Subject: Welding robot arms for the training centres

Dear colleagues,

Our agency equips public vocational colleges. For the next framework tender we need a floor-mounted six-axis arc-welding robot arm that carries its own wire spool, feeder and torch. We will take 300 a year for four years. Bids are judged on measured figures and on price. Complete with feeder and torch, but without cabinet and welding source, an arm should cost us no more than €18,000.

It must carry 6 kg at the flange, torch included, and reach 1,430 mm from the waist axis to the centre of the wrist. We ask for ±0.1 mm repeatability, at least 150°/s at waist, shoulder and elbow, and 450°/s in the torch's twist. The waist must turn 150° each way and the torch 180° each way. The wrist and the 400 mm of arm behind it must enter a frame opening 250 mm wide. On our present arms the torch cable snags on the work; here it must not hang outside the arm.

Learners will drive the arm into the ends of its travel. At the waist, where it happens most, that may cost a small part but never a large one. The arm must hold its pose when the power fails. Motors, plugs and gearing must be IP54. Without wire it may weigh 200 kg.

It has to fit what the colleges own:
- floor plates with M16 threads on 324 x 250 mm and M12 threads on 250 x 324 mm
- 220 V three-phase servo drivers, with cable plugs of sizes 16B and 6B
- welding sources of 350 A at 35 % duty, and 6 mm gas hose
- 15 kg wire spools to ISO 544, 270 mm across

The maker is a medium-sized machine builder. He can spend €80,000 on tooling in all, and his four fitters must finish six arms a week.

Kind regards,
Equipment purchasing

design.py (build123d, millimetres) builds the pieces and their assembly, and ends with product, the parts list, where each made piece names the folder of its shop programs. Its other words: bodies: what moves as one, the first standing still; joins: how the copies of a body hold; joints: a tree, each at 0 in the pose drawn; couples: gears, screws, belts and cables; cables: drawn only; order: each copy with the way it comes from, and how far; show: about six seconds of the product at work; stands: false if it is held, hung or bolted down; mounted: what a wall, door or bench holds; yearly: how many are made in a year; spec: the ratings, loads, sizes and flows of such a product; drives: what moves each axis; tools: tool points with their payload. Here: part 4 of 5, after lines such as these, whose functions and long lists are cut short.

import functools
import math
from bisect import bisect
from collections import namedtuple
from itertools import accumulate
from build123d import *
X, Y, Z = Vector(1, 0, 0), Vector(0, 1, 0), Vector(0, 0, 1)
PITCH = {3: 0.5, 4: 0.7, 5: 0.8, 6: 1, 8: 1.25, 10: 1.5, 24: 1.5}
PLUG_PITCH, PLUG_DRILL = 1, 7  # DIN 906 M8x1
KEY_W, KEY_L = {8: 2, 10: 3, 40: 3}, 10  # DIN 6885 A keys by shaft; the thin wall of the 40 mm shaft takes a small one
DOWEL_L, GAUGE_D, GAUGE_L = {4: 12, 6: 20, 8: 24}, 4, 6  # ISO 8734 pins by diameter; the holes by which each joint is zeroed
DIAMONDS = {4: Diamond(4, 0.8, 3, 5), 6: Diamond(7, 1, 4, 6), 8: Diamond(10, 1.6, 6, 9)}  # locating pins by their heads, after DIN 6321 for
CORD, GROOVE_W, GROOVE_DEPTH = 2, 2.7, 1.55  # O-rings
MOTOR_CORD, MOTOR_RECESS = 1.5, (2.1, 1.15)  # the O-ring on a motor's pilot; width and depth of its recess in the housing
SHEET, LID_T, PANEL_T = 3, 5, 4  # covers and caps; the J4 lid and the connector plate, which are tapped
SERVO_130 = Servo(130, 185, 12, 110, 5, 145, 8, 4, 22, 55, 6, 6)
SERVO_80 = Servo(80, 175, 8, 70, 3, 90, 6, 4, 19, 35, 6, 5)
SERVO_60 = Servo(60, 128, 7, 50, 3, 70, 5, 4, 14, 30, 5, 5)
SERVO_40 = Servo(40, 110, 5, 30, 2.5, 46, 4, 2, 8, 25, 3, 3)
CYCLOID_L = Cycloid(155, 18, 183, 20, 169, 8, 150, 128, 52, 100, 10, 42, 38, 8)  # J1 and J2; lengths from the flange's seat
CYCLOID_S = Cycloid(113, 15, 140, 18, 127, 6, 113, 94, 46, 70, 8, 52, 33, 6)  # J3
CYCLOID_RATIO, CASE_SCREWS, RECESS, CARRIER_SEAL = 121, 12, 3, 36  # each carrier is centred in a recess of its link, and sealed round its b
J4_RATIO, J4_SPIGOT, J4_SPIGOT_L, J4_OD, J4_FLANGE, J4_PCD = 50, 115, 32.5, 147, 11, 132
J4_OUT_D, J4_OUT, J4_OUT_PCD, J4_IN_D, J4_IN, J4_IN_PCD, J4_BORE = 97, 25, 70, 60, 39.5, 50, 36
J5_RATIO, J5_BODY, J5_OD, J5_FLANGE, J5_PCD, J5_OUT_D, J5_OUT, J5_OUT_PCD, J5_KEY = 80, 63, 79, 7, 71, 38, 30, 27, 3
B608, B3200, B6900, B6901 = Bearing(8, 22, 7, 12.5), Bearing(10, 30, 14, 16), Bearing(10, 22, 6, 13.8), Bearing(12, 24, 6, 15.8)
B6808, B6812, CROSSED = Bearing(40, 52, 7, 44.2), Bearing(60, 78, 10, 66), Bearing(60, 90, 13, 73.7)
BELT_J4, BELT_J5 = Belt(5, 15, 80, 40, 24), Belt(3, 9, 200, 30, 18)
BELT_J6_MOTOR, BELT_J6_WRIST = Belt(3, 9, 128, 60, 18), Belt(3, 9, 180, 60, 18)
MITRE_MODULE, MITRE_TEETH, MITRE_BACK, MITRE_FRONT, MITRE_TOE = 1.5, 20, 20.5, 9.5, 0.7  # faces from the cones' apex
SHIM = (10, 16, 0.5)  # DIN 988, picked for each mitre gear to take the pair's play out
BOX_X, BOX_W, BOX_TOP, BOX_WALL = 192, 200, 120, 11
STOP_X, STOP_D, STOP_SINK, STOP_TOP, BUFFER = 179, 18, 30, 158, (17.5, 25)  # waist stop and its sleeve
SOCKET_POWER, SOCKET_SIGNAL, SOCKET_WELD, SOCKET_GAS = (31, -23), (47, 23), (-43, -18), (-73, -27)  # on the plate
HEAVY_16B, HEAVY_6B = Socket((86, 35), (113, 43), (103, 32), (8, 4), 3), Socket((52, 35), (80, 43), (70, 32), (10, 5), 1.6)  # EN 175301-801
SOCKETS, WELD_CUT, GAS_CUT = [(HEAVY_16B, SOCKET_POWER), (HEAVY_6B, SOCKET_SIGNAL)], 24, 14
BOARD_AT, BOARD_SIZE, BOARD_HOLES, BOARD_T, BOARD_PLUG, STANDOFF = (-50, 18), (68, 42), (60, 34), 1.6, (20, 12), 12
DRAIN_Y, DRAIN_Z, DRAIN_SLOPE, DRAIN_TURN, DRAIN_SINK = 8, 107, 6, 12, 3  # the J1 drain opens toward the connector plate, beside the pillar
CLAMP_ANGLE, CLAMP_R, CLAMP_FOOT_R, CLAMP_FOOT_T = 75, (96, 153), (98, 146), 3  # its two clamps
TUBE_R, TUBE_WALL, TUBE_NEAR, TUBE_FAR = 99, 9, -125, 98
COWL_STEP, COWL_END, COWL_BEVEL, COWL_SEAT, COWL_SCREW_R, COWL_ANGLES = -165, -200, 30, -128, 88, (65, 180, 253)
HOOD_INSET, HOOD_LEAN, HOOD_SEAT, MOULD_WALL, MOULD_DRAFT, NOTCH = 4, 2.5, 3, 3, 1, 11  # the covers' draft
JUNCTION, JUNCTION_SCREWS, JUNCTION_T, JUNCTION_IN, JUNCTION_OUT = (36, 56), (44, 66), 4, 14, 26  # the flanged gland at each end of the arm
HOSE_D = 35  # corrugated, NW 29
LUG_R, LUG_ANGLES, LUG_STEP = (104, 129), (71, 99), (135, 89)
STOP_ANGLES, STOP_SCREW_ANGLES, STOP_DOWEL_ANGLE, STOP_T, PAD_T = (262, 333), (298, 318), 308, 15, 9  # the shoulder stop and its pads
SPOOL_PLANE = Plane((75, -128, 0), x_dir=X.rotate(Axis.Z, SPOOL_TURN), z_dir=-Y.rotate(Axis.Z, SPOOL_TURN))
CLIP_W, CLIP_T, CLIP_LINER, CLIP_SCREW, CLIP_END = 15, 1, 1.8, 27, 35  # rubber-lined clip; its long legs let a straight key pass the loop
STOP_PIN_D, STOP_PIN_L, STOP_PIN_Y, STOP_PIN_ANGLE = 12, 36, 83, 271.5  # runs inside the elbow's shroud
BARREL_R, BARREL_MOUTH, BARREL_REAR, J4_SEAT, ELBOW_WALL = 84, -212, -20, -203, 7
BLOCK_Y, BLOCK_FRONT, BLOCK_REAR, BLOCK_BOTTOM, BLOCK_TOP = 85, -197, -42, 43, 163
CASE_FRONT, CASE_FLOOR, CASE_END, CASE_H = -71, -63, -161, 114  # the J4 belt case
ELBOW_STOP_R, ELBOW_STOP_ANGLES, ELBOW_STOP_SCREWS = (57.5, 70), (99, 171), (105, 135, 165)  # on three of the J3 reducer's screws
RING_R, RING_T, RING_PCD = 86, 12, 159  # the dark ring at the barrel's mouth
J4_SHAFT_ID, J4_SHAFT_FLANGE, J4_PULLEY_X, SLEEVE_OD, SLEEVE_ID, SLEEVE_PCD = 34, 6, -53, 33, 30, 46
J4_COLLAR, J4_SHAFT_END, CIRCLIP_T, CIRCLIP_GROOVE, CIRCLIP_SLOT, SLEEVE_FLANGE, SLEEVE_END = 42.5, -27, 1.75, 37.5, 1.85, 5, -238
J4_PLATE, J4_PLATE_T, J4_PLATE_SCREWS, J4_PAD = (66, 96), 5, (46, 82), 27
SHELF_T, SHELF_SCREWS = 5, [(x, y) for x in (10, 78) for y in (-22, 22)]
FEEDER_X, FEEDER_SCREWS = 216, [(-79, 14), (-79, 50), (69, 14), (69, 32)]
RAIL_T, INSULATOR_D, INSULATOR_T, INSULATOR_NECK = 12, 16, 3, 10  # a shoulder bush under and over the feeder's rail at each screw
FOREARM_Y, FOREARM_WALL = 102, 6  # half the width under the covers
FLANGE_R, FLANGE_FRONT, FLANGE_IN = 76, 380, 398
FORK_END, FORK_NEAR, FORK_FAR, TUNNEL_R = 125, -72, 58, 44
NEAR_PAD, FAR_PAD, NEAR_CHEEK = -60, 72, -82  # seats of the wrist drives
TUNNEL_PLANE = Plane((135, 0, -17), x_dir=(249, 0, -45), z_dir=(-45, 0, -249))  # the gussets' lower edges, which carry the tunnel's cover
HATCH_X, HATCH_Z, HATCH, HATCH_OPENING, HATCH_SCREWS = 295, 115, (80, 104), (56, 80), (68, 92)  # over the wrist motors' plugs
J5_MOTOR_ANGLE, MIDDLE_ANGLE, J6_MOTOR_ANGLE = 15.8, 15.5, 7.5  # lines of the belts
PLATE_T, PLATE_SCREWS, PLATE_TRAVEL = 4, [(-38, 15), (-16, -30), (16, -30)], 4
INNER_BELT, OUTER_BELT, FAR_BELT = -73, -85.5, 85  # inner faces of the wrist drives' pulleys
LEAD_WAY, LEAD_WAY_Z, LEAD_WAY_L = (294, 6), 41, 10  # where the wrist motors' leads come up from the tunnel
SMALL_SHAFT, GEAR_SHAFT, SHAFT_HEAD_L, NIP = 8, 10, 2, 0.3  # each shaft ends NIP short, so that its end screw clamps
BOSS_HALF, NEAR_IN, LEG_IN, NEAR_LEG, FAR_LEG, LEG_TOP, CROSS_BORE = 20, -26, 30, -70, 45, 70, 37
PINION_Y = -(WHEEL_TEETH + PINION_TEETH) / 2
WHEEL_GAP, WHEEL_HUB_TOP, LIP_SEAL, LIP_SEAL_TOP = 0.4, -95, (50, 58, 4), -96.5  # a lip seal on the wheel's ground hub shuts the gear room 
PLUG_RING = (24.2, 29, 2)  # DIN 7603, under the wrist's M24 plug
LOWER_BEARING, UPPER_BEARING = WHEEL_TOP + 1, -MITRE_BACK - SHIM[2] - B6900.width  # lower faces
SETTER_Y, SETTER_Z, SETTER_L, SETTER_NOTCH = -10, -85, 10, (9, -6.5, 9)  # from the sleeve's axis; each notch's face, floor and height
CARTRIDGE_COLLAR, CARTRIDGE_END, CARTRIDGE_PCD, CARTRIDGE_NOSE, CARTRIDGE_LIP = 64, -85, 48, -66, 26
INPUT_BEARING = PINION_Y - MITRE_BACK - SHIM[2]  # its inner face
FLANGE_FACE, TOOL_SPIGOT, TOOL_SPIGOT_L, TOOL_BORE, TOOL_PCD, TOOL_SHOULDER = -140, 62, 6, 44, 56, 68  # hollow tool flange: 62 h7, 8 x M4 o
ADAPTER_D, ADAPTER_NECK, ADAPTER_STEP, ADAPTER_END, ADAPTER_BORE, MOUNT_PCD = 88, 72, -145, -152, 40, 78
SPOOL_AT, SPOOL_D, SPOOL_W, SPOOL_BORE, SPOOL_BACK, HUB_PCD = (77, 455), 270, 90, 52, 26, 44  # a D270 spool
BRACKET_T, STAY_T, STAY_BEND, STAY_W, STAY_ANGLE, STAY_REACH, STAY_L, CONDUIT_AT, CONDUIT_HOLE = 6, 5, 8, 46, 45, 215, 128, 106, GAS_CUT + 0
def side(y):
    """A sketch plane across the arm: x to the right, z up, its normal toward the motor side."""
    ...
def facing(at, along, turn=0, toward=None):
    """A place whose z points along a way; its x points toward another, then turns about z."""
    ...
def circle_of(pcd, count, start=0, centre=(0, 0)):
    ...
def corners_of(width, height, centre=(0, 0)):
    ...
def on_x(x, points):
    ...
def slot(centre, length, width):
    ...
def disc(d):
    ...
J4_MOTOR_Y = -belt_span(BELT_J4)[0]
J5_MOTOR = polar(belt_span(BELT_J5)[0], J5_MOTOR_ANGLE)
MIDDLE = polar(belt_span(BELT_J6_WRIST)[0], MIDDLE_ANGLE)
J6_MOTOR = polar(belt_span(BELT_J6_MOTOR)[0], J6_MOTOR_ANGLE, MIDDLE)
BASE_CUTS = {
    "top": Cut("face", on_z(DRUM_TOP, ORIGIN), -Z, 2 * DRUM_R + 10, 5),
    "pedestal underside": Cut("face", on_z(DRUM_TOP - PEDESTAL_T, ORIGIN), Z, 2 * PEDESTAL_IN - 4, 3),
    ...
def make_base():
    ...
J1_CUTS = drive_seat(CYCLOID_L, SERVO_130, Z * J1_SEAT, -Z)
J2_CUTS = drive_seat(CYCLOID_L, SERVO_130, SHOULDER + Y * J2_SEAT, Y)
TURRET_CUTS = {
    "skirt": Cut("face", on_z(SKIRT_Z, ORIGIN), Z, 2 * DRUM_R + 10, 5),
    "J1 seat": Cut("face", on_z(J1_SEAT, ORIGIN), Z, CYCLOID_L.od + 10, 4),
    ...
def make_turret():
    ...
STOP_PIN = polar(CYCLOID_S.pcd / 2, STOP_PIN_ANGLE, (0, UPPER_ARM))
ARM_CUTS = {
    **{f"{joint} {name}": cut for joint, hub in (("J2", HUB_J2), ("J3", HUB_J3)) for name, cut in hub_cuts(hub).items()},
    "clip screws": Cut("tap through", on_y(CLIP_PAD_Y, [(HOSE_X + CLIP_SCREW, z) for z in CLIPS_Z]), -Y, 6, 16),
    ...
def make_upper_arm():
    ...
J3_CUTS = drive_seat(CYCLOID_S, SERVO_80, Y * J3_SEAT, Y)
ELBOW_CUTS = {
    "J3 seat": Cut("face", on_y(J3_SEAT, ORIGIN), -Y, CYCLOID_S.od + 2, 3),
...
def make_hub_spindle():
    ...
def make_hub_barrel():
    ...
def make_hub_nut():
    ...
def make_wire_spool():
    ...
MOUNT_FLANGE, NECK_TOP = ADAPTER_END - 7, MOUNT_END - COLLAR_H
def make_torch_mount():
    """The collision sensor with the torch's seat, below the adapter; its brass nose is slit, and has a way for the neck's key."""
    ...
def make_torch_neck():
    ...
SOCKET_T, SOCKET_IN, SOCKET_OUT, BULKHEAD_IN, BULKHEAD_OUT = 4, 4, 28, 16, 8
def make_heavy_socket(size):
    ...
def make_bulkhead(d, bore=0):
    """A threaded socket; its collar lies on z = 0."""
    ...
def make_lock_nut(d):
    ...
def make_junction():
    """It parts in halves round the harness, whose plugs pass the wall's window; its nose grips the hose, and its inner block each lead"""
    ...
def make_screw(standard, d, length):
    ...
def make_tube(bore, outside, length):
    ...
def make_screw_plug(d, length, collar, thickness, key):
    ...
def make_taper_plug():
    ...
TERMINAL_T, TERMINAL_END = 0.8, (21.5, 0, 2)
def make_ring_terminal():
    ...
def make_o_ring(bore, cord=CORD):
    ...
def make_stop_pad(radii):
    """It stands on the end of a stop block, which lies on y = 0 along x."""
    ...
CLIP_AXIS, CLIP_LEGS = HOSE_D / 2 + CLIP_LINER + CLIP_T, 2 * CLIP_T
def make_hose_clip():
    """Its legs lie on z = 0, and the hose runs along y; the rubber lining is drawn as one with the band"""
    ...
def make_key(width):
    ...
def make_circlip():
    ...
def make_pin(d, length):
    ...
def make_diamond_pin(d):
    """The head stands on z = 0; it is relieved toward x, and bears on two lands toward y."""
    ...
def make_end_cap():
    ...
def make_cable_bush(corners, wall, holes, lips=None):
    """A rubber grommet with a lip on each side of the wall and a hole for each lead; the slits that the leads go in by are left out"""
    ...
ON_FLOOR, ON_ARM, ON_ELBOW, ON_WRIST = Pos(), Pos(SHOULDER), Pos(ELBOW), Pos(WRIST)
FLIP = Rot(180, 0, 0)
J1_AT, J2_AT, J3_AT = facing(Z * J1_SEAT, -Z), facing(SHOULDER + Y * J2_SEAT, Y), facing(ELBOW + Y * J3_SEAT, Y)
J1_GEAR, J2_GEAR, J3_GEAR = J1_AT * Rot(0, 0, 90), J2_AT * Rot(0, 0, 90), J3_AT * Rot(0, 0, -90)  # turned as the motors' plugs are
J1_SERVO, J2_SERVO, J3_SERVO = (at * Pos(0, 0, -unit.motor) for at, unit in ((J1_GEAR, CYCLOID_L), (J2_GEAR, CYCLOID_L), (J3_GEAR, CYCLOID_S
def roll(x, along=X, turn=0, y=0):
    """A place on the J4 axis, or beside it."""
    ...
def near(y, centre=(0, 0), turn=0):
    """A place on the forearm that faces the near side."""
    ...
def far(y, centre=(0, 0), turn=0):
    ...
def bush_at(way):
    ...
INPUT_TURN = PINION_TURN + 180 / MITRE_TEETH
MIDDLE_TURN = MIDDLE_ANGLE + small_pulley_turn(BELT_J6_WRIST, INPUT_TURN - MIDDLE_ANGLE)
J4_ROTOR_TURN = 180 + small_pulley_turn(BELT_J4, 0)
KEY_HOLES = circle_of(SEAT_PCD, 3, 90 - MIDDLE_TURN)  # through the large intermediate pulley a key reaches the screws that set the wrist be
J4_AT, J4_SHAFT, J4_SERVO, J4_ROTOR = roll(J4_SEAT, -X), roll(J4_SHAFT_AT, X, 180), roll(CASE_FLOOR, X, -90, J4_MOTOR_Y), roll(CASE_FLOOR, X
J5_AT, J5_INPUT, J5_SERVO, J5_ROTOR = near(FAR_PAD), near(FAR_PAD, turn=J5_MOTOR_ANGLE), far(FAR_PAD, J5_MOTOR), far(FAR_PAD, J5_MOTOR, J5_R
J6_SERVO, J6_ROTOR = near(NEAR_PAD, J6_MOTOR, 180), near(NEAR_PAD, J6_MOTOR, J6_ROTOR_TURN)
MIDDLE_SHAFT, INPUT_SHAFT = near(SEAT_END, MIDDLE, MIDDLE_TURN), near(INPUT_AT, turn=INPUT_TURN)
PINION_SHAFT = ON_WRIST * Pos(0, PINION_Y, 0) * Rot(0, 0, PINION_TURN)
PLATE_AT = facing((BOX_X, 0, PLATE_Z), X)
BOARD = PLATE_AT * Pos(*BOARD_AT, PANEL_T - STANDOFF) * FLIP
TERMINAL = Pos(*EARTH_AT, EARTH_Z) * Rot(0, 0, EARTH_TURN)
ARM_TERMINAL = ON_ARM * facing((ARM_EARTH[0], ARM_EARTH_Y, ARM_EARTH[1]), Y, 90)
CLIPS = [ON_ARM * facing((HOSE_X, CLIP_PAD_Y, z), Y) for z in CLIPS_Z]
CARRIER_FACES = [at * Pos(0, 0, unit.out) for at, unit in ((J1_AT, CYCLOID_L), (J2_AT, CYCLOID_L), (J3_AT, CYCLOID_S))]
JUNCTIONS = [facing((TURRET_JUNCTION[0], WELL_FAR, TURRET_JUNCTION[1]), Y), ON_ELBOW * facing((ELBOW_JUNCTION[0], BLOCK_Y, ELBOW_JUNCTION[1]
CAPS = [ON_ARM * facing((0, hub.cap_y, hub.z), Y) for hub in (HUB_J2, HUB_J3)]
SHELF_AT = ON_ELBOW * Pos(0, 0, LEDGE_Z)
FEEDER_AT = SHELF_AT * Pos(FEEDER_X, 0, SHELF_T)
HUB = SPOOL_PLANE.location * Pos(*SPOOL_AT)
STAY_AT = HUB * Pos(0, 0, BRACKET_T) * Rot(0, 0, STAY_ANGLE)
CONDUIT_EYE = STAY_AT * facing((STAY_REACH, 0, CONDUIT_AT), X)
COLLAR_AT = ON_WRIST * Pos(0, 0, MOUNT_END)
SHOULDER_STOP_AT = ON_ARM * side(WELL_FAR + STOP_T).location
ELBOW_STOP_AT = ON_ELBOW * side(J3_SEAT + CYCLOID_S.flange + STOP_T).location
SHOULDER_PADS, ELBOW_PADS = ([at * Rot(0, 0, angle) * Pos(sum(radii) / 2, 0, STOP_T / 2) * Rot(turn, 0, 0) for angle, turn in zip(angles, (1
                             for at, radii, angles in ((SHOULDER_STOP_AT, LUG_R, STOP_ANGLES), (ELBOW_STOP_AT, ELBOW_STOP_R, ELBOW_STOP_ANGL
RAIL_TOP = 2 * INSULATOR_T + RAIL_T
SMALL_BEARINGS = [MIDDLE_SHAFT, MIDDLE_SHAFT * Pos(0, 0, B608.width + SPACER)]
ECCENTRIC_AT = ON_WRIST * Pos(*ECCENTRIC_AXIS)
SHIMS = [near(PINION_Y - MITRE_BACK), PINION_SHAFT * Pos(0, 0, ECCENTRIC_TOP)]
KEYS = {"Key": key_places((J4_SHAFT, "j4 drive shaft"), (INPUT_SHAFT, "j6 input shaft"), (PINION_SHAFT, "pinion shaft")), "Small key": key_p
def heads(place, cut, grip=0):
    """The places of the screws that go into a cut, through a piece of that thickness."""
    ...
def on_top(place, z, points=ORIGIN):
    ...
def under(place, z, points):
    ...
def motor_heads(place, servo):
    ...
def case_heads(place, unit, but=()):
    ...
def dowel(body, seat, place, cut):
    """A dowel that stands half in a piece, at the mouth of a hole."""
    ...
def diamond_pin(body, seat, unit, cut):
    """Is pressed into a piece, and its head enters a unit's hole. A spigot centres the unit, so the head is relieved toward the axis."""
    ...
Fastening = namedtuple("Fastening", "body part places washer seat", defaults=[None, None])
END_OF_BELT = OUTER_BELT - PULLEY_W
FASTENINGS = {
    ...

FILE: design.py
    "J1 drain": Fastening("base", "Taper plug", heads(ON_FLOOR, BASE_CUTS["grease drain"], -DRAIN_SINK)),
    "connector plate": Fastening("base", "Screw M5x12", heads(ON_FLOOR, BASE_CUTS["plate screws"], PANEL_T)),
    "earth": Fastening("base", "Screw M6x12", heads(ON_FLOOR, BASE_CUTS["earth screw"], TERMINAL_T), "Lock washer M6"),
    "base clamp": Fastening("base", "Button screw M4x10", heads(ON_FLOOR, BASE_CUTS["clamp screws"], CLAMP_FOOT_T)),
    "sockets": Fastening("base", "Screw M4x8", on_top(PLATE_AT, PANEL_T + SOCKET_T, SOCKET_SCREW_AT), "Washer M4"),
    "board": Fastening("base", "Screw M3x8", on_top(BOARD, BOARD_T, corners_of(*BOARD_HOLES))),
    "J1 case": Fastening("turret", "Screw M8x35", case_heads(J1_AT, CYCLOID_L)),
    "J2 case": Fastening("turret", "Screw M8x35", case_heads(J2_AT, CYCLOID_L)),
    "J1 motor": Fastening("turret", "Screw M8x25", motor_heads(J1_SERVO, SERVO_130)),
    "J2 motor": Fastening("turret", "Screw M8x25", motor_heads(J2_SERVO, SERVO_130)),
    "J1 filler": Fastening("turret", "Taper plug", heads(ON_FLOOR, J1_CUTS["grease way"])),
    "J2 filler": Fastening("turret", "Taper plug", heads(ON_FLOOR, J2_CUTS["grease way"])),
    "cowl": Fastening("turret", "Screw M5x12", heads(ON_FLOOR, TURRET_CUTS["cowl screws"], TUBE_NEAR - COWL_SEAT)),
    "hood": Fastening("turret", "Screw M5x12", heads(ON_FLOOR, TURRET_CUTS["hood screws"], HOOD_SEAT)),
    "spool bracket": Fastening("turret", "Screw M6x16", heads(ON_FLOOR, TURRET_CUTS["bracket screws"], BRACKET_T)),
    "spool hub": Fastening("turret", "Screw M6x20", under(HUB, 0, HUB_SCREWS)),
    "shoulder stop": Fastening("turret", "Screw M8x20", heads(SHOULDER_STOP_AT, SHOULDER_STOP_CUTS["M8 heads"], -8.4)),
    "turret junction": Fastening("turret", "Screw M4x12", heads(ON_FLOOR, TURRET_CUTS["junction screws"], JUNCTION_T)),
    "turret clamp": Fastening("turret", "Button screw M4x10", heads(ON_FLOOR, TURRET_CUTS["clamp screws"], CLAMP_FOOT_T)),
    "J1 gear": Fastening("J1 rotor", "Screw M6x40", on_top(J1_GEAR, CYCLOID_L.gear_end)),
    "J2 gear": Fastening("J2 rotor", "Screw M6x40", on_top(J2_GEAR, CYCLOID_L.gear_end)),
    "J3 gear": Fastening("J3 rotor", "Screw M5x60", on_top(J3_GEAR, CYCLOID_S.gear_end)),
    "J2 carrier": Fastening("upper arm", "Screw M10x35", heads(ON_ARM, ARM_CUTS["J2 carrier screws"])),
    "J3 carrier": Fastening("upper arm", "Screw M8x30", heads(ON_ARM, ARM_CUTS["J3 carrier screws"])),
    "arm drains": Fastening("upper arm", "Taper plug", [at for joint in ("J2", "J3") for at in heads(ON_ARM, ARM_CUTS[joint + " grease drain"])]),
    "caps": Fastening("upper arm", "Button screw M4x10", [at for joint in ("J2", "J3") for at in heads(ON_ARM, ARM_CUTS[joint + " cap screws"], SHEET)]),
    "hose clips": Fastening("upper arm", "Screw M6x12", heads(ON_ARM, ARM_CUTS["clip screws"], CLIP_LEGS), "Washer M6"),
    "arm earth": Fastening("upper arm", "Screw M6x12", heads(ON_ARM, ARM_CUTS["earth screw"], TERMINAL_T), "Lock washer M6"),
    "J3 case": Fastening("elbow", "Screw M6x30", case_heads(J3_AT, CYCLOID_S, ELBOW_STOP_SCREWS)),
    "elbow stop": Fastening("elbow", "Screw M6x45", heads(ELBOW_STOP_AT, ELBOW_STOP_CUTS["screws"])),
    "J3 motor": Fastening("elbow", "Screw M6x20", motor_heads(J3_SERVO, SERVO_80)),
    "J3 filler": Fastening("elbow", "Taper plug", heads(ON_ELBOW, J3_CUTS["grease way"])),
    "J4 case": Fastening("elbow", "Screw M5x20", heads(ON_ELBOW, ELBOW_CUTS["J4 case screws"], J4_FLANGE)),
    "J4 ring": Fastening("elbow", "Screw M4x16", heads(ON_ELBOW, ELBOW_CUTS["ring screws"], RING_T - 4.4)),
    "J4 plate": Fastening("elbow", "Screw M5x14", heads(ON_ELBOW, ELBOW_CUTS["plate screws"], J4_PLATE_T), "Washer M5"),
    "J4 motor": Fastening("elbow", "Screw M5x12", motor_heads(J4_SERVO, SERVO_60)),
    "belt case plug": Fastening("elbow", "Taper plug", heads(ON_ELBOW, ELBOW_CUTS["case plug"])),
    "J4 lid": Fastening("elbow", "Button screw M4x12", heads(ON_ELBOW, ELBOW_CUTS["lid screws"], LID_T)),
    "J4 sleeve": Fastening("elbow", "Screw M4x10", on_top(roll(BARREL_REAR), LID_T + SLEEVE_FLANGE, SLEEVE_SCREWS)),
    "elbow cover": Fastening("elbow", "Button screw M4x10", heads(ON_ELBOW, ELBOW_CUTS["cover screws"], SHEET)),
    "elbow junction": Fastening("elbow", "Screw M4x12", heads(ON_ELBOW, ELBOW_CUTS["junction screws"], JUNCTION_T)),
    "shelf": Fastening("elbow", "Countersunk screw M6x16", heads(ON_ELBOW, ELBOW_CUTS["shelf screws"], SHELF_T)),
    "feeder": Fastening("elbow", "Screw M6x25", on_top(FEEDER_AT, RAIL_TOP, FEEDER_SCREWS), "Washer M6"),
    "J4 shaft": Fastening("J4 input", "Screw M4x12", heads(J4_AT, WAVE_J4.generator_threads["shaft screws"], J4_SHAFT_FLANGE)),
    "J4 motor pulley": Fastening("J4 rotor", "Screw M5x12", on_top(J4_ROTOR, SERVO_60.shaft_l + NIP), "Large washer M5"),
    # reached along the tunnel with a long bit, while the wrist and the tunnel's cover are still off
    "J4 output": Fastening("forearm", "Screw M6x25", [ON_WRIST * facing(p, -X) for p in on_x(FLANGE_IN, circle_of(J4_OUT_PCD, 8, 22.5))], "Washer M6"),
    "J5 case": Fastening("forearm", "Screw M4x16", heads(ON_WRIST, FOREARM_CUTS["J5 screws"], J5_FLANGE)),
    "J5 plate": Fastening("forearm", "Screw M4x12", heads(ON_WRIST, FOREARM_CUTS["J5 plate screws"], PLATE_T), "Washer M4"),
    "J6 plate": Fastening("forearm", "Screw M4x12", heads(ON_WRIST, FOREARM_CUTS["J6 plate screws"], PLATE_T), "Washer M4"),
    "bearing seat": Fastening("forearm", "Screw M4x12", heads(ON_WRIST, FOREARM_CUTS["seat screws"], PLATE_T), "Wide washer M4"),
    "J5 motor": Fastening("forearm", "Screw M4x10", motor_heads(J5_SERVO, SERVO_40)),
    "J6 motor": Fastening("forearm", "Screw M4x10", motor_heads(J6_SERVO, SERVO_40)),
    "near cover": Fastening("forearm", "Button screw M4x10", heads(ON_WRIST, FOREARM_CUTS["near cover screws"], SHEET)),
    "far cover": Fastening("forearm", "Button screw M4x10", heads(ON_WRIST, FOREARM_CUTS["far cover screws"], SHEET)),
    "hatch": Fastening("forearm", "Button screw M4x10", heads(ON_WRIST, FOREARM_CUTS["hatch screws"], SHEET)),
    "tunnel cover": Fastening("forearm", "Button screw M4x10", heads(ON_WRIST, FOREARM_CUTS["tunnel cover screws"], SHEET)),
    "J5 motor pulley": Fastening("J5 rotor", "Button screw M3x8", on_top(J5_ROTOR, SERVO_40.shaft_l + NIP), "Large washer M3"),
    "J5 pulley": Fastening("J5 input", "Button screw M3x8", [far(FAR_BELT + PULLEY_W)], "Large washer M3"),
    "J6 motor pulley": Fastening("J6 rotor", "Button screw M3x8", on_top(J6_ROTOR, SERVO_40.shaft_l + NIP), "Large washer M3"),
    "intermediate pulleys": Fastening("J6 intermediate", "Button screw M3x8", [near(END_OF_BELT, MIDDLE)], "Large washer M3"),
    "J6 pulley": Fastening("J6 input", "Button screw M4x10", [near(END_OF_BELT)], "Large washer M4"),
    "mitre gear": Fastening("J6 pinion", "Button screw M4x10", on_top(PINION_SHAFT, -MITRE_FRONT), "Large washer M4"),
    **{f"{name} setter": Fastening("wrist", "Set screw M5x10", [ECCENTRIC_AT * facing((way * (SETTER_NOTCH[0] + SETTER_L), SETTER_Y, SETTER_Z), X * way)]) for name, way in (("front", -1), ("rear", 1))},
    "J5 output": Fastening("wrist", "Screw M5x20", [near(LEG_IN, at) for at in circle_of(J5_OUT_PCD, 6)]),
    "cartridge": Fastening("wrist", "Screw M4x20", heads(ON_WRIST, WRIST_CUTS["cartridge screws"], NEAR_LEG - CARTRIDGE_END - 4.4)),
    "end ring": Fastening("wrist", "Screw M4x20", heads(ON_WRIST, END_RING_CUTS["heads"], -4)),
    "J6 wheel": Fastening("flange", "Screw M3x25", under(ON_WRIST, FLANGE_FACE + 3.4, WHEEL_SCREWS)),
    "torch adapter": Fastening("flange", "Screw M4x16", under(ON_WRIST, ADAPTER_END + 4.4, TOOL_SCREWS)),
    "torch mount": Fastening("flange", "Screw M5x14", under(ON_WRIST, MOUNT_FLANGE, MOUNT_SCREWS)),
    "torch collar": Fastening("flange", "Screw M4x20", heads(COLLAR_AT, COLLAR_CUTS["head"], -4.4)),
    "J1 case dowel": diamond_pin("turret", "Turret", J1_AT, case_dowel(CYCLOID_L)),
    "J2 case dowel": diamond_pin("turret", "Turret", J2_AT, case_dowel(CYCLOID_L)),
    "J3 case dowel": diamond_pin("elbow", "Elbow housing", J3_AT, case_dowel(CYCLOID_S)),
    "J4 case dowel": diamond_pin("elbow", "Elbow housing", J4_AT, WAVE_J4.case_dowel),
    "J5 case dowel": diamond_pin("forearm", "Forearm", J5_AT, WAVE_J5.case_dowel),
    "J1 output dowel": diamond_pin("base", "Base", J1_AT, carrier_dowel(CYCLOID_L)),
    "J2 output dowel": diamond_pin("upper arm", "Upper arm", J2_AT, carrier_dowel(CYCLOID_L)),
    "J3 output dowel": diamond_pin("upper arm", "Upper arm", J3_AT, carrier_dowel(CYCLOID_S)),
    "J4 output dowel": diamond_pin("forearm", "Forearm", J4_AT, WAVE_J4.out_dowel),
    "J5 output dowel": diamond_pin("wrist", "Wrist housing", J5_AT, WAVE_J5.out_dowel),
    "stop dowel": dowel("turret", "Turret", ON_FLOOR, TURRET_CUTS["stop dowel"]),
    "flange dowel": diamond_pin("flange", "Torch adapter", ON_WRIST, ROUNDS["tool flange"].cuts["pin"]),
    "mount dowel": diamond_pin("flange", "Torch adapter", ON_WRIST, MOUNT_HOLE),
}
STANDARDS = {"Screw": "ISO4762", "Button screw": "ISO7380", "Countersunk screw": "ISO10642", "Set screw": "ISO4026"}
WASHERS = {"Washer M4": (4.3, 9, 0.8), "Washer M5": (5.3, 10, 1), "Washer M6": (6.4, 12, 1.6), "Lock washer M6": (6.4, 11, 0.7), "Wide washer M4": (4.3, 12, 1),
           "Large washer M3": (3.2, 12, 1.5), "Large washer M4": (4.3, 15, 1.5), "Large washer M5": (5.3, 20, 2)}
PLACES, SCREWS_OF, WASHERS_OF = {}, {}, {}
for what, (_, part, places, washer, _) in FASTENINGS.items():
    for kind, names, lift in ((part, SCREWS_OF, WASHERS[washer][2] if washer else 0), (washer, WASHERS_OF, 0)):
        so_far = PLACES.setdefault(kind, [])
        names[what] = [f"{kind}-{len(so_far) + k + 1}" for k in range(len(places)) if kind]
        so_far += [at * Pos(0, 0, lift) for at in places]


def size_of(name):
    """The standard, diameter and length of a screw, from its name."""
    kind, size = name.rsplit(" M", 1)
    return STANDARDS[kind], *map(int, size.split("x"))


if __name__ == "__main__":
    screw = {name: make_screw(*size_of(name)) for name in PLACES if name and "crew M" in name}
    washer = {name: make_tube(*sizes) for name, sizes in WASHERS.items()}
    large_servo, large_rotor, small_servo, small_rotor = make_servo_case(SERVO_130), make_servo_rotor(SERVO_130), make_servo_case(SERVO_40), make_servo_rotor(SERVO_40)
    large_case, large_carrier, large_gear = make_cycloid_case(CYCLOID_L), make_cycloid_carrier(CYCLOID_L, SERVO_130), make_input_gear(CYCLOID_L, SERVO_130)
    cover, motor_plate, mitre, shim, key, small_key = make_forearm_cover(), make_wrist_motor_plate(), make_mitre_gear(), make_tube(*SHIM), make_key(KEY_W[GEAR_SHAFT]), make_key(KEY_W[SMALL_SHAFT])
    small_inner, small_outer = make_inner_ring(B608), make_outer_ring(B608)
    motor_pulley = make_pulley(BELT_J5, BELT_J5.small, SERVO_40.shaft, SERVO_40.key, SERVO_40.shaft_l - PULLEY_W - SERVO_40.pilot_l - 1, NIP)
    spigot_ring, face_ring = make_o_ring(CYCLOID_L.spigot - 3), make_o_ring(SERVO_130.pilot, MOTOR_CORD)
    junction, standoff, terminal, clip, insulator = make_junction(), make_tube(3, 4.2, STANDOFF), make_ring_terminal(), make_hose_clip(), make_insulator()
    taper_plug, carrier_ring, small_nut = make_taper_plug(), make_o_ring(CARRIER_SEAL), make_lock_nut(GAS_CUT)
    shoulder_pad, elbow_pad, diamond = make_stop_pad(LUG_R), make_stop_pad(ELBOW_STOP_R), {d: make_diamond_pin(d) for d in DIAMONDS}
    seal, motor_seal = Pos(0, 0, CORD / 2 - GROOVE_DEPTH), Pos(0, 0, MOTOR_RECESS[1] / 2)
    assembly = Compound(children=[
        ON_FLOOR * make_base(),  # Base-1
        Pos(STOP_X, 0) * make_waist_stop(),  # Waist stop-1
        Pos(STOP_X, 0, BOX_TOP) * make_tube(*BUFFER, STOP_TOP - BOX_TOP),  # Waist buffer-1
        PLATE_AT * make_connector_plate(),  # Connector plate-1
        PLATE_AT * Pos(*SOCKET_POWER, PANEL_T) * make_heavy_socket(HEAVY_16B),  # Power socket-1
        PLATE_AT * Pos(*SOCKET_SIGNAL, PANEL_T) * make_heavy_socket(HEAVY_6B),  # Signal socket-1
        PLATE_AT * Pos(*SOCKET_WELD, PANEL_T) * make_bulkhead(WELD_CUT),  # Welding socket-1
        PLATE_AT * Pos(*SOCKET_WELD, -5) * make_lock_nut(WELD_CUT),  # Welding socket nut-1
        PLATE_AT * Pos(*SOCKET_GAS, PANEL_T) * make_bulkhead(GAS_CUT, 4),  # Gas coupling-1
        *[at * Pos(0, 0, -5) * small_nut for at in (PLATE_AT * Pos(*SOCKET_GAS), CONDUIT_EYE)],  # Coupling nut
        *[at * standoff for at in under(PLATE_AT, PANEL_T, corners_of(*BOARD_HOLES, BOARD_AT))],  # Standoff
        BOARD * make_battery_board(),  # Battery board-1
        *[at * terminal for at in (TERMINAL, ARM_TERMINAL)],  # Earth terminal
        ON_FLOOR * make_base_cable_clamp(),  # Base cable clamp-1
        ON_FLOOR * make_turret(),  # Turret-1
        ON_FLOOR * make_turret_cable_clamp(),  # Turret cable clamp-1
        ON_ARM * make_shoulder_cowl(),  # Shoulder cowl-1
        ON_FLOOR * make_motor_hood(),  # Motor hood-1
        SHOULDER_STOP_AT * make_shoulder_stop(),  # Shoulder stop-1
        *[at * shoulder_pad for at in SHOULDER_PADS],  # Shoulder stop pad
        *[at * junction for at in JUNCTIONS],  # Harness junction
        *[at * large_case for at in (J1_AT, J2_AT)],  # Large reducer case
        *[at * large_carrier for at in (J1_AT, J2_AT)],  # Large reducer carrier
        *[at * large_gear for at in (J1_GEAR, J2_GEAR)],  # Large reducer input gear
        *[at * Pos(0, 0, spigot_seal_z(CYCLOID_L)) * spigot_ring for at in (J1_AT, J2_AT)],  # Large reducer O-ring
        *[at * seal * carrier_ring for at in CARRIER_FACES],  # Carrier O-ring
        *[at * large_servo for at in (J1_SERVO, J2_SERVO)],  # Servo 130 case
        *[at * large_rotor for at in (J1_SERVO, J2_SERVO)],  # Servo 130 rotor
        *[at * motor_seal * face_ring for at in (J1_SERVO, J2_SERVO)],  # Servo 130 O-ring
        ON_ARM * make_upper_arm(),  # Upper arm-1
        CAPS[0] * make_shoulder_cap(),  # Shoulder cap-1
        CAPS[1] * make_elbow_cap(),  # Elbow cap-1
        *[at * clip for at in CLIPS],  # Hose clip
        ON_ARM * facing((STOP_PIN[0], STOP_PIN_Y, STOP_PIN[1]), Y) * make_pin(STOP_PIN_D, STOP_PIN_L),  # Elbow stop pin-1
        ELBOW_STOP_AT * make_elbow_stop(),  # Elbow stop-1
        *[at * elbow_pad for at in ELBOW_PADS],  # Elbow stop pad
        ON_ELBOW * make_elbow_housing(),  # Elbow housing-1
        ON_ELBOW * side(SHEET - BLOCK_Y).location * make_elbow_cover(),  # Elbow cover-1
        bush_at(WRIST_WAY) * make_cable_bush(disc(ROUND_WAY), BUSH_L, WRIST_LEADS),  # Wrist lead grommet-1
        bush_at(J3_WAY) * make_cable_bush(disc(ROUND_WAY), BUSH_L, J3_LEADS),  # J3 lead grommet-1
        bush_at(FEEDER_WAY) * make_cable_bush(disc(WIDE_WAY), BUSH_L, FEEDER_LEADS),  # Feeder lead grommet-1
        ON_ELBOW * Pos(*J4_WAY, BLOCK_TOP - J4_BUSH_L) * make_cable_bush(slot((0, 0), *J4_SLOT), J4_BUSH_L, J4_LEADS, J4_LIP),  # J4 lead grommet-1
        J3_AT * make_cycloid_case(CYCLOID_S),  # Small reducer case-1
        J3_AT * make_cycloid_carrier(CYCLOID_S, SERVO_80),  # Small reducer carrier-1
        J3_GEAR * make_input_gear(CYCLOID_S, SERVO_80),  # Small reducer input gear-1
        J3_AT * Pos(0, 0, spigot_seal_z(CYCLOID_S)) * make_o_ring(CYCLOID_S.spigot - 3),  # Small reducer O-ring-1
        J3_SERVO * make_servo_case(SERVO_80),  # Servo 80 case-1
        J3_SERVO * make_servo_rotor(SERVO_80),  # Servo 80 rotor-1
        J3_SERVO * motor_seal * make_o_ring(SERVO_80.pilot, MOTOR_CORD),  # Servo 80 O-ring-1
        J4_AT * make_wave_case(WAVE_J4),  # J4 circular spline-1
        J4_AT * make_wave_output(WAVE_J4),  # J4 flexspline-1
        J4_AT * make_wave_generator(WAVE_J4),  # J4 wave generator-1
        roll(BARREL_MOUTH, -X) * make_j4_ring(),  # J4 ring-1
        J4_SHAFT * make_j4_drive_shaft(),  # J4 drive shaft-1
        roll(J4_BEARING_X) * make_inner_ring(B6808),  # J4 bearing inner ring-1
        roll(J4_BEARING_X) * make_outer_ring(B6808),  # J4 bearing outer ring-1

        roll(J4_PULLEY_X, X, 180) * make_pulley(BELT_J4, BELT_J4.large, B6808.bore, KEY_W[B6808.bore], 5),  # J4 pulley-1
        roll(CIRCLIP_X) * make_circlip(),  # Circlip-1
        roll(J4_PULLEY_X, X, 180) * make_belt(BELT_J4),  # J4 belt-1
        roll(J4_PULLEY_X, X, J4_ROTOR_TURN, J4_MOTOR_Y) * make_pulley(BELT_J4, BELT_J4.small, SERVO_60.shaft, SERVO_60.key, 6, NIP),  # J4 motor pulley-1
        roll(CASE_FLOOR, y=J4_MOTOR_Y) * make_j4_motor_plate(),  # J4 motor plate-1
        J4_SERVO * make_servo_case(SERVO_60),  # Servo 60 case-1
        J4_ROTOR * make_servo_rotor(SERVO_60),  # Servo 60 rotor-1
        roll(BARREL_REAR) * make_j4_lid(),  # J4 lid-1
        roll(BARREL_REAR + LID_T) * make_j4_sleeve(),  # J4 sleeve-1
        ON_WRIST * make_forearm(),  # Forearm-1
        ON_WRIST * Pos(*LEAD_WAY, LEAD_WAY_Z) * make_cable_bush(disc(ROUND_WAY), LEAD_WAY_L, WRIST_LEADS),  # Forearm grommet-1
        ON_WRIST * Pos(0, 0, HATCH_Z) * make_forearm_hatch(),  # Forearm hatch-1
        ON_WRIST * TUNNEL_PLANE.location * make_tunnel_cover(),  # Tunnel cover-1
        *[near(y) * cover for y in (-FOREARM_Y, FOREARM_Y + SHEET)],  # Forearm cover
        *[at * motor_plate for at in (near(FAR_PAD + PLATE_T, J5_MOTOR), near(NEAR_PAD, J6_MOTOR))],  # Wrist motor plate
        *[at * small_servo for at in (J5_SERVO, J6_SERVO)],  # Servo 40 case
        *[at * small_rotor for at in (J5_ROTOR, J6_ROTOR)],  # Servo 40 rotor
        *[at * Pos(0, 0, SERVO_40.shaft_l - PULLEY_W) * motor_pulley for at in (J5_ROTOR, J6_ROTOR)],  # Wrist motor pulley
        J5_AT * make_wave_case(WAVE_J5),  # J5 circular spline-1
        J5_AT * make_wave_output(WAVE_J5),  # J5 flexspline-1
        J5_INPUT * make_wave_generator(WAVE_J5),  # J5 wave generator-1
        far(FAR_BELT, turn=J5_MOTOR_ANGLE) * make_pulley(BELT_J5, BELT_J5.large, SMALL_SHAFT, J5_KEY, FAR_BELT - FAR_PAD - J5_FLANGE - 1),  # J5 pulley-1
        far(FAR_BELT, turn=J5_MOTOR_ANGLE) * make_belt(BELT_J5),  # J5 belt-1
        near(NEAR_PAD, MIDDLE) * make_bearing_seat(),  # Bearing seat-1
        MIDDLE_SHAFT * make_intermediate_shaft(),  # Intermediate shaft-1
        *[at * small_inner for at in SMALL_BEARINGS],  # Small bearing inner ring
        *[at * small_outer for at in SMALL_BEARINGS],  # Small bearing outer ring
        MIDDLE_SHAFT * Pos(0, 0, B608.width) * make_bearing_spacer(),  # Bearing spacer-1
        *[at * key for at in KEYS["Key"]],  # Key
        *[at * small_key for at in KEYS["Small key"]],  # Small key
        near(INNER_BELT, MIDDLE, MIDDLE_TURN) * make_pulley(BELT_J6_MOTOR, BELT_J6_MOTOR.large, SMALL_SHAFT, KEY_W[SMALL_SHAFT], NEAR_PAD - PLATE_T - INNER_BELT, holes=KEY_HOLES),  # Large intermediate pulley-1
        near(OUTER_BELT, MIDDLE, MIDDLE_TURN) * make_pulley(BELT_J6_WRIST, BELT_J6_WRIST.small, SMALL_SHAFT, KEY_W[SMALL_SHAFT], INNER_BELT - PULLEY_W - OUTER_BELT),  # Small intermediate pulley-1
        near(OUTER_BELT, turn=INPUT_TURN) * make_pulley(BELT_J6_WRIST, BELT_J6_WRIST.large, GEAR_SHAFT, KEY_W[GEAR_SHAFT], INPUT_BEARING - B3200.width - OUTER_BELT),  # J6 pulley-1
        near(INNER_BELT, MIDDLE, J6_MOTOR_ANGLE) * make_belt(BELT_J6_MOTOR, MIDDLE_TURN - J6_MOTOR_ANGLE),  # J6 motor belt-1
        near(OUTER_BELT, turn=MIDDLE_ANGLE) * make_belt(BELT_J6_WRIST, INPUT_TURN - MIDDLE_ANGLE),  # J6 wrist belt-1
        ON_WRIST * make_wrist_housing(),  # Wrist housing-1
        near(0) * make_j6_cartridge(),  # J6 cartridge-1
        near(FORK_NEAR) * make_inner_ring(B6812),  # J5 bearing inner ring-1
        near(FORK_NEAR) * make_outer_ring(B6812),  # J5 bearing outer ring-1
        INPUT_SHAFT * make_j6_input_shaft(),  # J6 input shaft-1
        *[at * mitre for at in (near(PINION_Y, turn=INPUT_TURN), PINION_SHAFT * FLIP)],  # Mitre gear
        PINION_SHAFT * make_pinion_shaft(),  # Pinion shaft-1
        *[at * shim for at in SHIMS],  # Mitre shim
        near(INPUT_BEARING) * make_inner_ring(B3200),  # Input bearing inner ring-1
        near(INPUT_BEARING) * make_outer_ring(B3200),  # Input bearing outer ring-1
        ECCENTRIC_AT * make_pinion_eccentric(),  # Pinion eccentric-1
        PINION_SHAFT * Pos(0, 0, LOWER_BEARING) * make_inner_ring(B6901),  # Lower pinion bearing inner ring-1
        PINION_SHAFT * Pos(0, 0, LOWER_BEARING) * make_outer_ring(B6901),  # Lower pinion bearing outer ring-1
        PINION_SHAFT * Pos(0, 0, UPPER_BEARING) * make_inner_ring(B6900),  # Pinion bearing inner ring-1
        PINION_SHAFT * Pos(0, 0, UPPER_BEARING) * make_outer_ring(B6900),  # Pinion bearing outer ring-1
        near(NEAR_IN) * make_end_cap(),  # End cap-1
        ON_WRIST * Pos(0, PINION_Y, LEG_TOP) * make_tube(*PLUG_RING),  # Sealing ring-1
        ON_WRIST * Pos(0, PINION_Y, LEG_TOP + PLUG_RING[2]) * make_screw_plug(24, 14, 29, 4, 12),  # Wrist plug-1
        ON_WRIST * Pos(0, 0, LIP_SEAL_TOP - LIP_SEAL[2]) * make_lip_seal(),  # J6 lip seal-1
        ON_WRIST * make_end_ring(),  # End ring-1
        ON_WRIST * Pos(0, 0, RACE_BOTTOM) * make_inner_ring(CROSSED),  # J6 bearing inner ring-1
        ON_WRIST * Pos(0, 0, RACE_BOTTOM) * make_outer_ring(CROSSED),  # J6 bearing outer ring-1
        ON_WRIST * make_j6_wheel(),  # J6 wheel-1
        ON_WRIST * make_tool_flange(),  # Tool flange-1
        ON_WRIST * make_torch_liner(),  # Torch liner-1
        ON_WRIST * make_torch_adapter(),  # Torch adapter-1
        ON_WRIST * make_torch_mount(),  # Torch mount-1
        COLLAR_AT * make_torch_collar(),  # Torch collar-1
        ON_WRIST * make_torch_neck(),  # Torch neck-1
        SHELF_AT * make_feeder_shelf(),  # Feeder shelf-1
        FEEDER_AT * make_wire_feeder(),  # Wire feeder-1
        *[at * insulator for at in on_top(FEEDER_AT, 0, FEEDER_SCREWS) + under(FEEDER_AT, RAIL_TOP, FEEDER_SCREWS)],  # Feeder insulator
        SPOOL_PLANE.location * make_spool_bracket(),  # Spool bracket-1
        STAY_AT * make_conduit_stay(),  # Conduit stay-1
        CONDUIT_EYE * Pos(0, 0, STAY_T) * make_bulkhead(GAS_CUT, 2),  # Conduit coupling-1
        HUB * Pos(0, 0, BRACKET_T + STAY_T) * make_guard_plate(),  # Guard plate-1
        HUB * Pos(0, 0, BRACKET_T + STAY_T) * make_guard_band(),  # Guard band-1
        HUB * make_hub_spindle(),  # Hub spindle-1
        HUB * make_hub_barrel(),  # Hub barrel-1
        HUB * Pos(0, 0, SPOOL_BACK) * make_wire_spool(),  # Wire spool-1
        HUB * Pos(0, 0, SPOOL_BACK + SPOOL_W) * make_hub_nut(),  # Hub nut-1
        *[at * taper_plug for at in PLACES["Taper plug"]],  # Taper plug
        *[at * make_pin(8, DOWEL_L[8]) for at in PLACES["Dowel 8x24"]],  # Dowel 8x24
        *[at * diamond[4] for at in PLACES["Diamond pin 4"]],  # Diamond pin 4
        *[at * diamond[6] for at in PLACES["Diamond pin 6"]],  # Diamond pin 6
        *[at * diamond[8] for at in PLACES["Diamond pin 8"]],  # Diamond pin 8
        *[at * screw["Screw M3x8"] for at in PLACES["Screw M3x8"]],  # Screw M3x8
        *[at * screw["Screw M3x25"] for at in PLACES["Screw M3x25"]],  # Screw M3x25
        *[at * screw["Screw M4x8"] for at in PLACES["Screw M4x8"]],  # Screw M4x8
        *[at * screw["Screw M4x10"] for at in PLACES["Screw M4x10"]],  # Screw M4x10
        *[at * screw["Screw M4x12"] for at in PLACES["Screw M4x12"]],  # Screw M4x12
        *[at * screw["Screw M4x16"] for at in PLACES["Screw M4x16"]],  # Screw M4x16
        *[at * screw["Screw M4x20"] for at in PLACES["Screw M4x20"]],  # Screw M4x20
        *[at * screw["Screw M5x12"] for at in PLACES["Screw M5x12"]],  # Screw M5x12
        *[at * screw["Screw M5x14"] for at in PLACES["Screw M5x14"]],  # Screw M5x14
        *[at * screw["Screw M5x20"] for at in PLACES["Screw M5x20"]],  # Screw M5x20
        *[at * screw["Screw M5x60"] for at in PLACES["Screw M5x60"]],  # Screw M5x60
        *[at * screw["Screw M6x12"] for at in PLACES["Screw M6x12"]],  # Screw M6x12
        *[at * screw["Screw M6x16"] for at in PLACES["Screw M6x16"]],  # Screw M6x16
        *[at * screw["Screw M6x20"] for at in PLACES["Screw M6x20"]],  # Screw M6x20
        *[at * screw["Screw M6x25"] for at in PLACES["Screw M6x25"]],  # Screw M6x25
        *[at * screw["Screw M6x30"] for at in PLACES["Screw M6x30"]],  # Screw M6x30
        *[at * screw["Screw M6x40"] for at in PLACES["Screw M6x40"]],  # Screw M6x40
        *[at * screw["Screw M6x45"] for at in PLACES["Screw M6x45"]],  # Screw M6x45
        *[at * screw["Screw M8x20"] for at in PLACES["Screw M8x20"]],  # Screw M8x20
        *[at * screw["Screw M8x25"] for at in PLACES["Screw M8x25"]],  # Screw M8x25
        *[at * screw["Screw M8x30"] for at in PLACES["Screw M8x30"]],  # Screw M8x30
        *[at * screw["Screw M8x35"] for at in PLACES["Screw M8x35"]],  # Screw M8x35
        *[at * screw["Screw M10x35"] for at in PLACES["Screw M10x35"]],  # Screw M10x35
        *[at * screw["Button screw M3x8"] for at in PLACES["Button screw M3x8"]],  # Button screw M3x8
        *[at * screw["Button screw M4x10"] for at in PLACES["Button screw M4x10"]],  # Button screw M4x10
        *[at * screw["Button screw M4x12"] for at in PLACES["Button screw M4x12"]],  # Button screw M4x12
        *[at * screw["Countersunk screw M6x16"] for at in PLACES["Countersunk screw M6x16"]],  # Countersunk screw M6x16
        *[at * screw["Set screw M5x10"] for at in PLACES["Set screw M5x10"]],  # Set screw M5x10
        *[at * washer["Washer M4"] for at in PLACES["Washer M4"]],  # Washer M4
        *[at * washer["Washer M5"] for at in PLACES["Washer M5"]],  # Washer M5
        *[at * washer["Washer M6"] for at in PLACES["Washer M6"]],  # Washer M6
        *[at * washer["Wide washer M4"] for at in PLACES["Wide washer M4"]],  # Wide washer M4
        *[at * washer["Lock washer M6"] for at in PLACES["Lock washer M6"]],  # Lock washer M6
        *[at * washer["Large washer M3"] for at in PLACES["Large washer M3"]],  # Large washer M3
        *[at * washer["Large washer M4"] for at in PLACES["Large washer M4"]],  # Large washer M4
        *[at * washer["Large washer M5"] for at in PLACES["Large washer M5"]],  # Large washer M5
    ])


# ================================================================ the product
BLUE, BLACK, STEEL = "#1558e8 paint", "black paint", "bright steel"
MOTOR_BLACK, RUBBER = "#242424 paint", "black rubber"
DUCTILE, A356, ALLOY, MILD, C45 = "ductile iron", "aluminium A356", "aluminium 6061-T6", "mild steel S235", "steel C45"
MADE = {
    "Base": (DUCTILE, BLUE), "Turret": (DUCTILE, BLUE), "Upper arm": (DUCTILE, BLUE), "Elbow housing": (A356, BLUE), "Forearm": (A356, BLUE), "Wrist housing": (A356, BLUE),
    "Shoulder cowl": ("PC-ABS V0", BLUE), "Motor hood": ("PC-ABS V0", BLUE), "J4 sleeve": ("PA12", "black plastic"),
    **dict.fromkeys(["Forearm cover", "Forearm hatch", "Shoulder cap", "Elbow cap", "Elbow cover", "J4 lid", "Tunnel cover"], ("aluminium 5052-H32", BLUE)),
    **dict.fromkeys(["Connector plate", "Spool bracket", "Shoulder stop"], (MILD, BLUE)),
    "Feeder shelf": (MILD, BLACK), "Conduit stay": ("structural steel S355", BLACK),
    **dict.fromkeys(["J4 motor plate", "Wrist motor plate", "Waist stop", "Elbow stop"], (MILD, "blackened steel")),
    "Guard plate": ("PC", "clear"), "Guard band": ("PC", "clear"), "Battery board": ("FR4", "green plastic"),
    **dict.fromkeys(["J4 drive shaft", "Bearing seat", "Bearing spacer", "Intermediate shaft", "J6 input shaft", "J6 cartridge", "Pinion eccentric"], (C45, STEEL)),
    "Pinion shaft": ("alloy steel 42CrMo4", STEEL), "J6 wheel": ("alloy steel 42CrMo4", STEEL), "Tool flange": (C45, "blackened steel"),
    **dict.fromkeys(["J4 ring", "End ring", "Torch adapter"], (ALLOY, "#1c1c1c anodised aluminium")),
    "Torch collar": (ALLOY, "#7a35b8 anodised aluminium"),
    **dict.fromkeys(["Torch liner", "Base cable clamp", "Turret cable clamp"], ("PA12", "black plastic")),
}


def bought(name, grams, material="steel C45", finish=STEEL, **more):
    return {"bought": name, "material": material, "finish": finish, "grams": grams, **more}


def thread(male, d, pitch, z0, z1, **more):
    return {"threads": [{"male": male, "d": d, "pitch": pitch, "from": [0, 0, z0], "to": [0, 0, z1], **more}]}


def servo_pieces(servo, rating, top_speed, case, rotor):
    name = f"AC servo motor, {servo.frame} frame, 220 V {rating}, {top_speed} rpm at most, with 24 V brake, oil seal and 17-bit absolute encoder"
    return {f"Servo {servo.frame} case": bought(name, case, ALLOY, MOTOR_BLACK), f"Servo {servo.frame} rotor": bought(name, rotor, threads=threads_of(shaft_thread(servo)))}


def cycloid_pieces(size, unit, rating, case, carrier, gear):
    name = f"two-stage cycloidal reducer {CYCLOID_RATIO}:1, {rating}, with angular-contact main bearings"
    return {f"{size} reducer case": bought(name, case, finish="blackened steel"), f"{size} reducer carrier": bought(name, carrier, threads=threads_of(carrier_threads(unit))), f"{size} reducer input gear": bought(name, gear)}


def wave_pieces(joint, wave, name, case, output, generator):
    return {f"{joint} circular spline": bought(name, case), f"{joint} flexspline": bought(name, output, threads=threads_of(wave.out_threads)), f"{joint} wave generator": bought(name, generator, threads=threads_of(wave.generator_threads))}


def bearing_pieces(title, name, inner, outer):
    return {f"{title} inner ring": bought(name, inner, "bearing steel 100Cr6"), f"{title} outer ring": bought(name, outer, "bearing steel 100Cr6")}


def pulley_piece(belt, teeth, bore, grams, material=C45):
    name = f"timing pulley HTD {belt.pitch}M, {teeth} teeth, {belt.width} mm belt, {'two' if teeth == belt.small else 'no'} flanges, hub finished to order, bore {bore}, keyway"
    return bought(name, grams, material, "aluminium" if material == ALLOY else STEEL)


def belt_piece(belt, grams):
    return bought(f"timing belt round-tooth {belt.pitch} mm, {belt.width} wide, endless, {belt.pitch * belt.teeth} long, {belt.teeth} teeth", grams, "rubber", RUBBER, flexible=True)


def grommet_piece(opening, leads, grams):
    return bought(f"slit rubber multi-cable grommet with two lips, for a {opening}, {sum(len(places) for _, places in leads)} leads", grams, "rubber", RUBBER, flexible=True)


SPOOL_HUB = "wire spool hub with friction brake and drive pin, for a 52 mm bore, 90 to 103 wide"
BOUGHT = {
    **servo_pieces(SERVO_130, "1.8 kW 6 N m", 4000, 6900, 2600), **servo_pieces(SERVO_80, "750 W 2.4 N m", 5000, 2700, 900),
    **servo_pieces(SERVO_60, "400 W 1.27 N m", 5000, 1400, 400), **servo_pieces(SERVO_40, "100 W 0.32 N m", 5000, 550, 150),
    **cycloid_pieces("Large", CYCLOID_L, "600 N m", 3000, 5550, 350), **cycloid_pieces("Small", CYCLOID_S, "245 N m", 1500, 2500, 220),
    **wave_pieces("J4", WAVE_J4, f"hollow strain wave reducer, size 32, {J4_RATIO}:1, with crossed roller bearing", 2200, 1400, 700),
    **wave_pieces("J5", WAVE_J5, f"strain wave reducer, size 17, {J5_RATIO}:1, with input shaft and crossed roller bearing", 400, 220, 80),
    **bearing_pieces("J4 bearing", "thin section ball bearing 6808, 40 x 52 x 7, sealed", 15, 17), **bearing_pieces("J5 bearing", "thin section ball bearing 6812, 60 x 78 x 10, sealed", 49, 55),
    **bearing_pieces("J6 bearing", "crossed roller bearing 60 x 90 x 13, sealed", 127, 173), **bearing_pieces("Input bearing", "double-row angular contact ball bearing 3200, 10 x 30 x 14, sealed", 13, 38),
    **{f"{title} bearing {ring} ring": {"bought": name} for title, name in (("Small", "BEARING 608"), ("Pinion", "BEARING 6900"), ("Lower pinion", "BEARING 6901")) for ring in ("inner", "outer")},
    **{f"{title} reducer O-ring": {"bought": f"ORING {unit.spigot - 3}x{CORD}"} for title, unit in (("Large", CYCLOID_L), ("Small", CYCLOID_S))},
    **{f"Servo {servo.frame} O-ring": {"bought": f"ORING {servo.pilot}x{MOTOR_CORD}"} for servo in (SERVO_130, SERVO_80)},
    "Carrier O-ring": {"bought": f"ORING {CARRIER_SEAL}x{CORD}"}, "J6 lip seal": bought("rotary lip seal {} x {} x {}, NBR".format(*LIP_SEAL), 4, "rubber", RUBBER, flexible=True),
    "J4 pulley": pulley_piece(BELT_J4, BELT_J4.large, B6808.bore, 90, ALLOY), "J4 motor pulley": pulley_piece(BELT_J4, BELT_J4.small, SERVO_60.shaft, 155),
    "J5 pulley": pulley_piece(BELT_J5, BELT_J5.large, SMALL_SHAFT, 18, ALLOY), "J6 pulley": pulley_piece(BELT_J6_WRIST, BELT_J6_WRIST.large, GEAR_SHAFT, 220),
    "Large intermediate pulley": pulley_piece(BELT_J6_MOTOR, BELT_J6_MOTOR.large, SMALL_SHAFT, 76, ALLOY),
    "Wrist motor pulley": pulley_piece(BELT_J5, BELT_J5.small, SERVO_40.shaft, 19), "Small intermediate pulley": pulley_piece(BELT_J6_WRIST, BELT_J6_WRIST.small, SMALL_SHAFT, 15),
    "J4 belt": belt_piece(BELT_J4, 22), "J5 belt": belt_piece(BELT_J5, 12), "J6 motor belt": belt_piece(BELT_J6_MOTOR, 8), "J6 wrist belt": belt_piece(BELT_J6_WRIST, 11),
    "Mitre gear": bought(f"carburised mitre gear, lapped in pairs, module {MITRE_MODULE}, {MITRE_TEETH} teeth, bore {GEAR_SHAFT}, keyway", 32),
    "Mitre shim": bought("shim ring DIN 988 {} x {} x {}".format(*SHIM), 0.5),
    "Key": bought(f"parallel key DIN6885 A 3 x 3 x {KEY_L}, steel C45", 0.66), "Small key": bought(f"parallel key DIN6885 A 2 x 2 x {KEY_L}, steel C45", 0.3),
    "Circlip": bought("shaft circlip DIN 471 40 x 1.75, groove 37.5 x 1.85", 6, "spring steel", "blackened spring steel"),
    "Taper plug": bought("taper screw plug DIN906 M8x1, steel, hexagon socket 4", 2.5, MILD, "zinc steel", **thread(True, 8, PLUG_PITCH, 0, -8, taper="1:16")),
    "Sealing ring": bought("flat sealing ring DIN 7603 24 x 29 x 2, copper, for M24", 3.6, "copper, annealed", "copper"),
    "Earth terminal": bought("crimp ring terminal M6, blue, 1.5-2.5 mm2", 1.1, "copper, tinned", "tin"),
    "Wrist plug": bought("screw plug DIN908 M24x1.5, steel, hexagon socket 12", 62, MILD, BLUE, **thread(True, 24, PITCH[24], -2, -14)),
    "End cap": bought("gearbox end cap 37 x 7, NBR over steel", 9, "rubber", RUBBER),
    "Standoff": {"bought": f"STANDOFF M3x{STANDOFF}"},
    **{f"Dowel {d}x{length}": bought(f"hardened dowel pin {d} m6 x {length}, steel, ISO 8734", round(0.006 * d * d * length, 1)) for d, length in DOWEL_L.items() if f"Dowel {d}x{length}" in PLACES},
    **{f"Diamond pin {d}": bought(f"hardened diamond locating pin, head {d} g6 x {pin.head_l}, shank {pin.shank} n6 x {pin.shank_l}, steel", round(0.0095 * d**3, 1)) for d, pin in DIAMONDS.items()},
    "Elbow stop pin": bought(f"hardened dowel pin {STOP_PIN_D} m6 x {STOP_PIN_L}, steel, ISO 8734", 32),
    "Waist buffer": bought(f"polyurethane spring tube, 90 Shore A, {BUFFER[0]} x {BUFFER[1]} x {STOP_TOP - BOX_TOP}", 11, "rubber", RUBBER, flexible=True),
    **{f"{joint} stop pad": bought(f"polyurethane buffer pad, 90 Shore A, {b - a - 2 * STOP_CORNER:g} x {STOP_T - 1} x {PAD_T}", grams, "rubber", RUBBER, flexible=True) for joint, (a, b), grams in (("Shoulder", LUG_R, 3.3), ("Elbow", ELBOW_STOP_R, 1.4))},
    "Hose clip": bought(f"long-legged rubber-lined steel clip for a {HOSE_D} mm hose, band {CLIP_W} wide, M6", 23, MILD, "zinc steel"),
    "Feeder insulator": bought(f"insulating shoulder bush for M6, {INSULATOR_NECK} x {INSULATOR_D}", 1, "PA6-GF30", "black plastic"),
    "Wrist lead grommet": grommet_piece(f"{ROUND_WAY} mm hole", WRIST_LEADS, 4), "J3 lead grommet": grommet_piece(f"{ROUND_WAY} mm hole", J3_LEADS, 4),
    "Feeder lead grommet": grommet_piece(f"{WIDE_WAY} mm hole", FEEDER_LEADS, 7), "J4 lead grommet": grommet_piece(f"{sum(J4_SLOT)} x {J4_SLOT[1]} mm slot", J4_LEADS, 4),
    "Forearm grommet": grommet_piece(f"{ROUND_WAY} mm hole in a {LEAD_WAY_L} mm wall", WRIST_LEADS, 5),
    "Power socket": bought("heavy-duty panel socket, size 16B, 32 contacts and earth, 500 V 16 A, for motors and brakes", 210, ALLOY, "grey paint"),
    "Signal socket": bought("heavy-duty panel socket, size 6B, 50 contacts, 50 V 5 A, for encoders and signals", 130, ALLOY, "grey paint"),
    "Harness junction": bought("split flanged gland for NW 29 corrugated hose, with a strain-relief insert", 70, "PA6-GF30", "black plastic"),
    "Welding socket": bought("insulated welding cable panel socket 50-70, 400 A", 70, "brass C360", "black plastic", **thread(True, WELD_CUT, 1.5, -1, -BULKHEAD_IN)),
    "Welding socket nut": bought("lock nut M24x1.5", 12, "brass C360", "brass", **thread(False, WELD_CUT, 1.5, 0, 5)),
    "Gas coupling": bought("push-in bulkhead coupling for 6 mm gas hose, M14x1", 25, "brass C360", "brass", **thread(True, GAS_CUT, 1, -1, -BULKHEAD_IN)),
    "Conduit coupling": bought("insulating quick bulkhead coupling for a wire conduit, M14x1", 7, "PA6-GF30", "black plastic", **thread(True, GAS_CUT, 1, -1, -BULKHEAD_IN)),
    "Coupling nut": bought("lock nut M14x1", 8, "brass C360", "brass", **thread(False, GAS_CUT, 1, 0, 5)),
    "Wire feeder": bought("four-roll robot wire feeder, 24 V 80 W, with encoder, gas valve and torch stem", 3600, ALLOY, MOTOR_BLACK),
    "Hub spindle": bought(SPOOL_HUB, 330, finish="blackened steel", threads=threads_of(HUB_THREADS)),
    "Hub barrel": bought(SPOOL_HUB, 190, "PA6-GF30", "black plastic", **thread(False, HUB_THREAD, 2, HUB_END, HUB_END - HUB_THREAD_L)),
    "Hub nut": bought(f"spool hub screw cap M{HUB_THREAD}x2", 45, "PA6-GF30", "black plastic", **thread(True, HUB_THREAD, 2, -1, -HUB_THREAD_L)),
    "Wire spool": bought("D270 spool with 15 kg of 1.0 mm welding wire", 15700, "PS", "#242424 plastic"),
    "Torch mount": bought("insulated hollow-wrist torch mount with 24 V collision switch", 1050, ALLOY, MOTOR_BLACK),
    "Torch neck": bought("air-cooled MIG swan neck, 350 A, with keyed and sealed plug, liner, diffuser, contact tip and nozzle", 290, "copper", "stainless steel"),
    "Washer M4": {"bought": "ISO7089 M4"}, "Washer M5": {"bought": "ISO7089 M5"}, "Washer M6": {"bought": "ISO7089 M6"}, "Lock washer M6": bought("serrated lock washer DIN 6798 A M6", 0.4, "spring steel", "zinc steel"),
    "Wide washer M4": bought("large washer ISO7093 M4", 0.8, MILD, "zinc steel"),
    **{f"Large washer M{d}": bought("hardened shaft end washer {} x {} x {}".format(*WASHERS[f"Large washer M{d}"]), grams, finish="blackened steel") for d, grams in ((3, 1.2), (4, 1.9), (5, 4.6))},
    **{name: {"bought": "{} M{}x{}".format(*size_of(name)), "finish": "blackened steel"} for name in PLACES if name and "crew M" in name},
}


def copies(*names):
    """The names of copies; the first copy needs no number."""
    return [name if name[-1].isdigit() and "-" in name[-3:] else name + "-1" for name in names]


ELBOW_GROMMETS = [f"{leads} lead grommet" for leads in ("Wrist", "J3", "Feeder", "J4")]
INSULATORS = [f"Feeder insulator-{k}" for k in range(1, 9)]
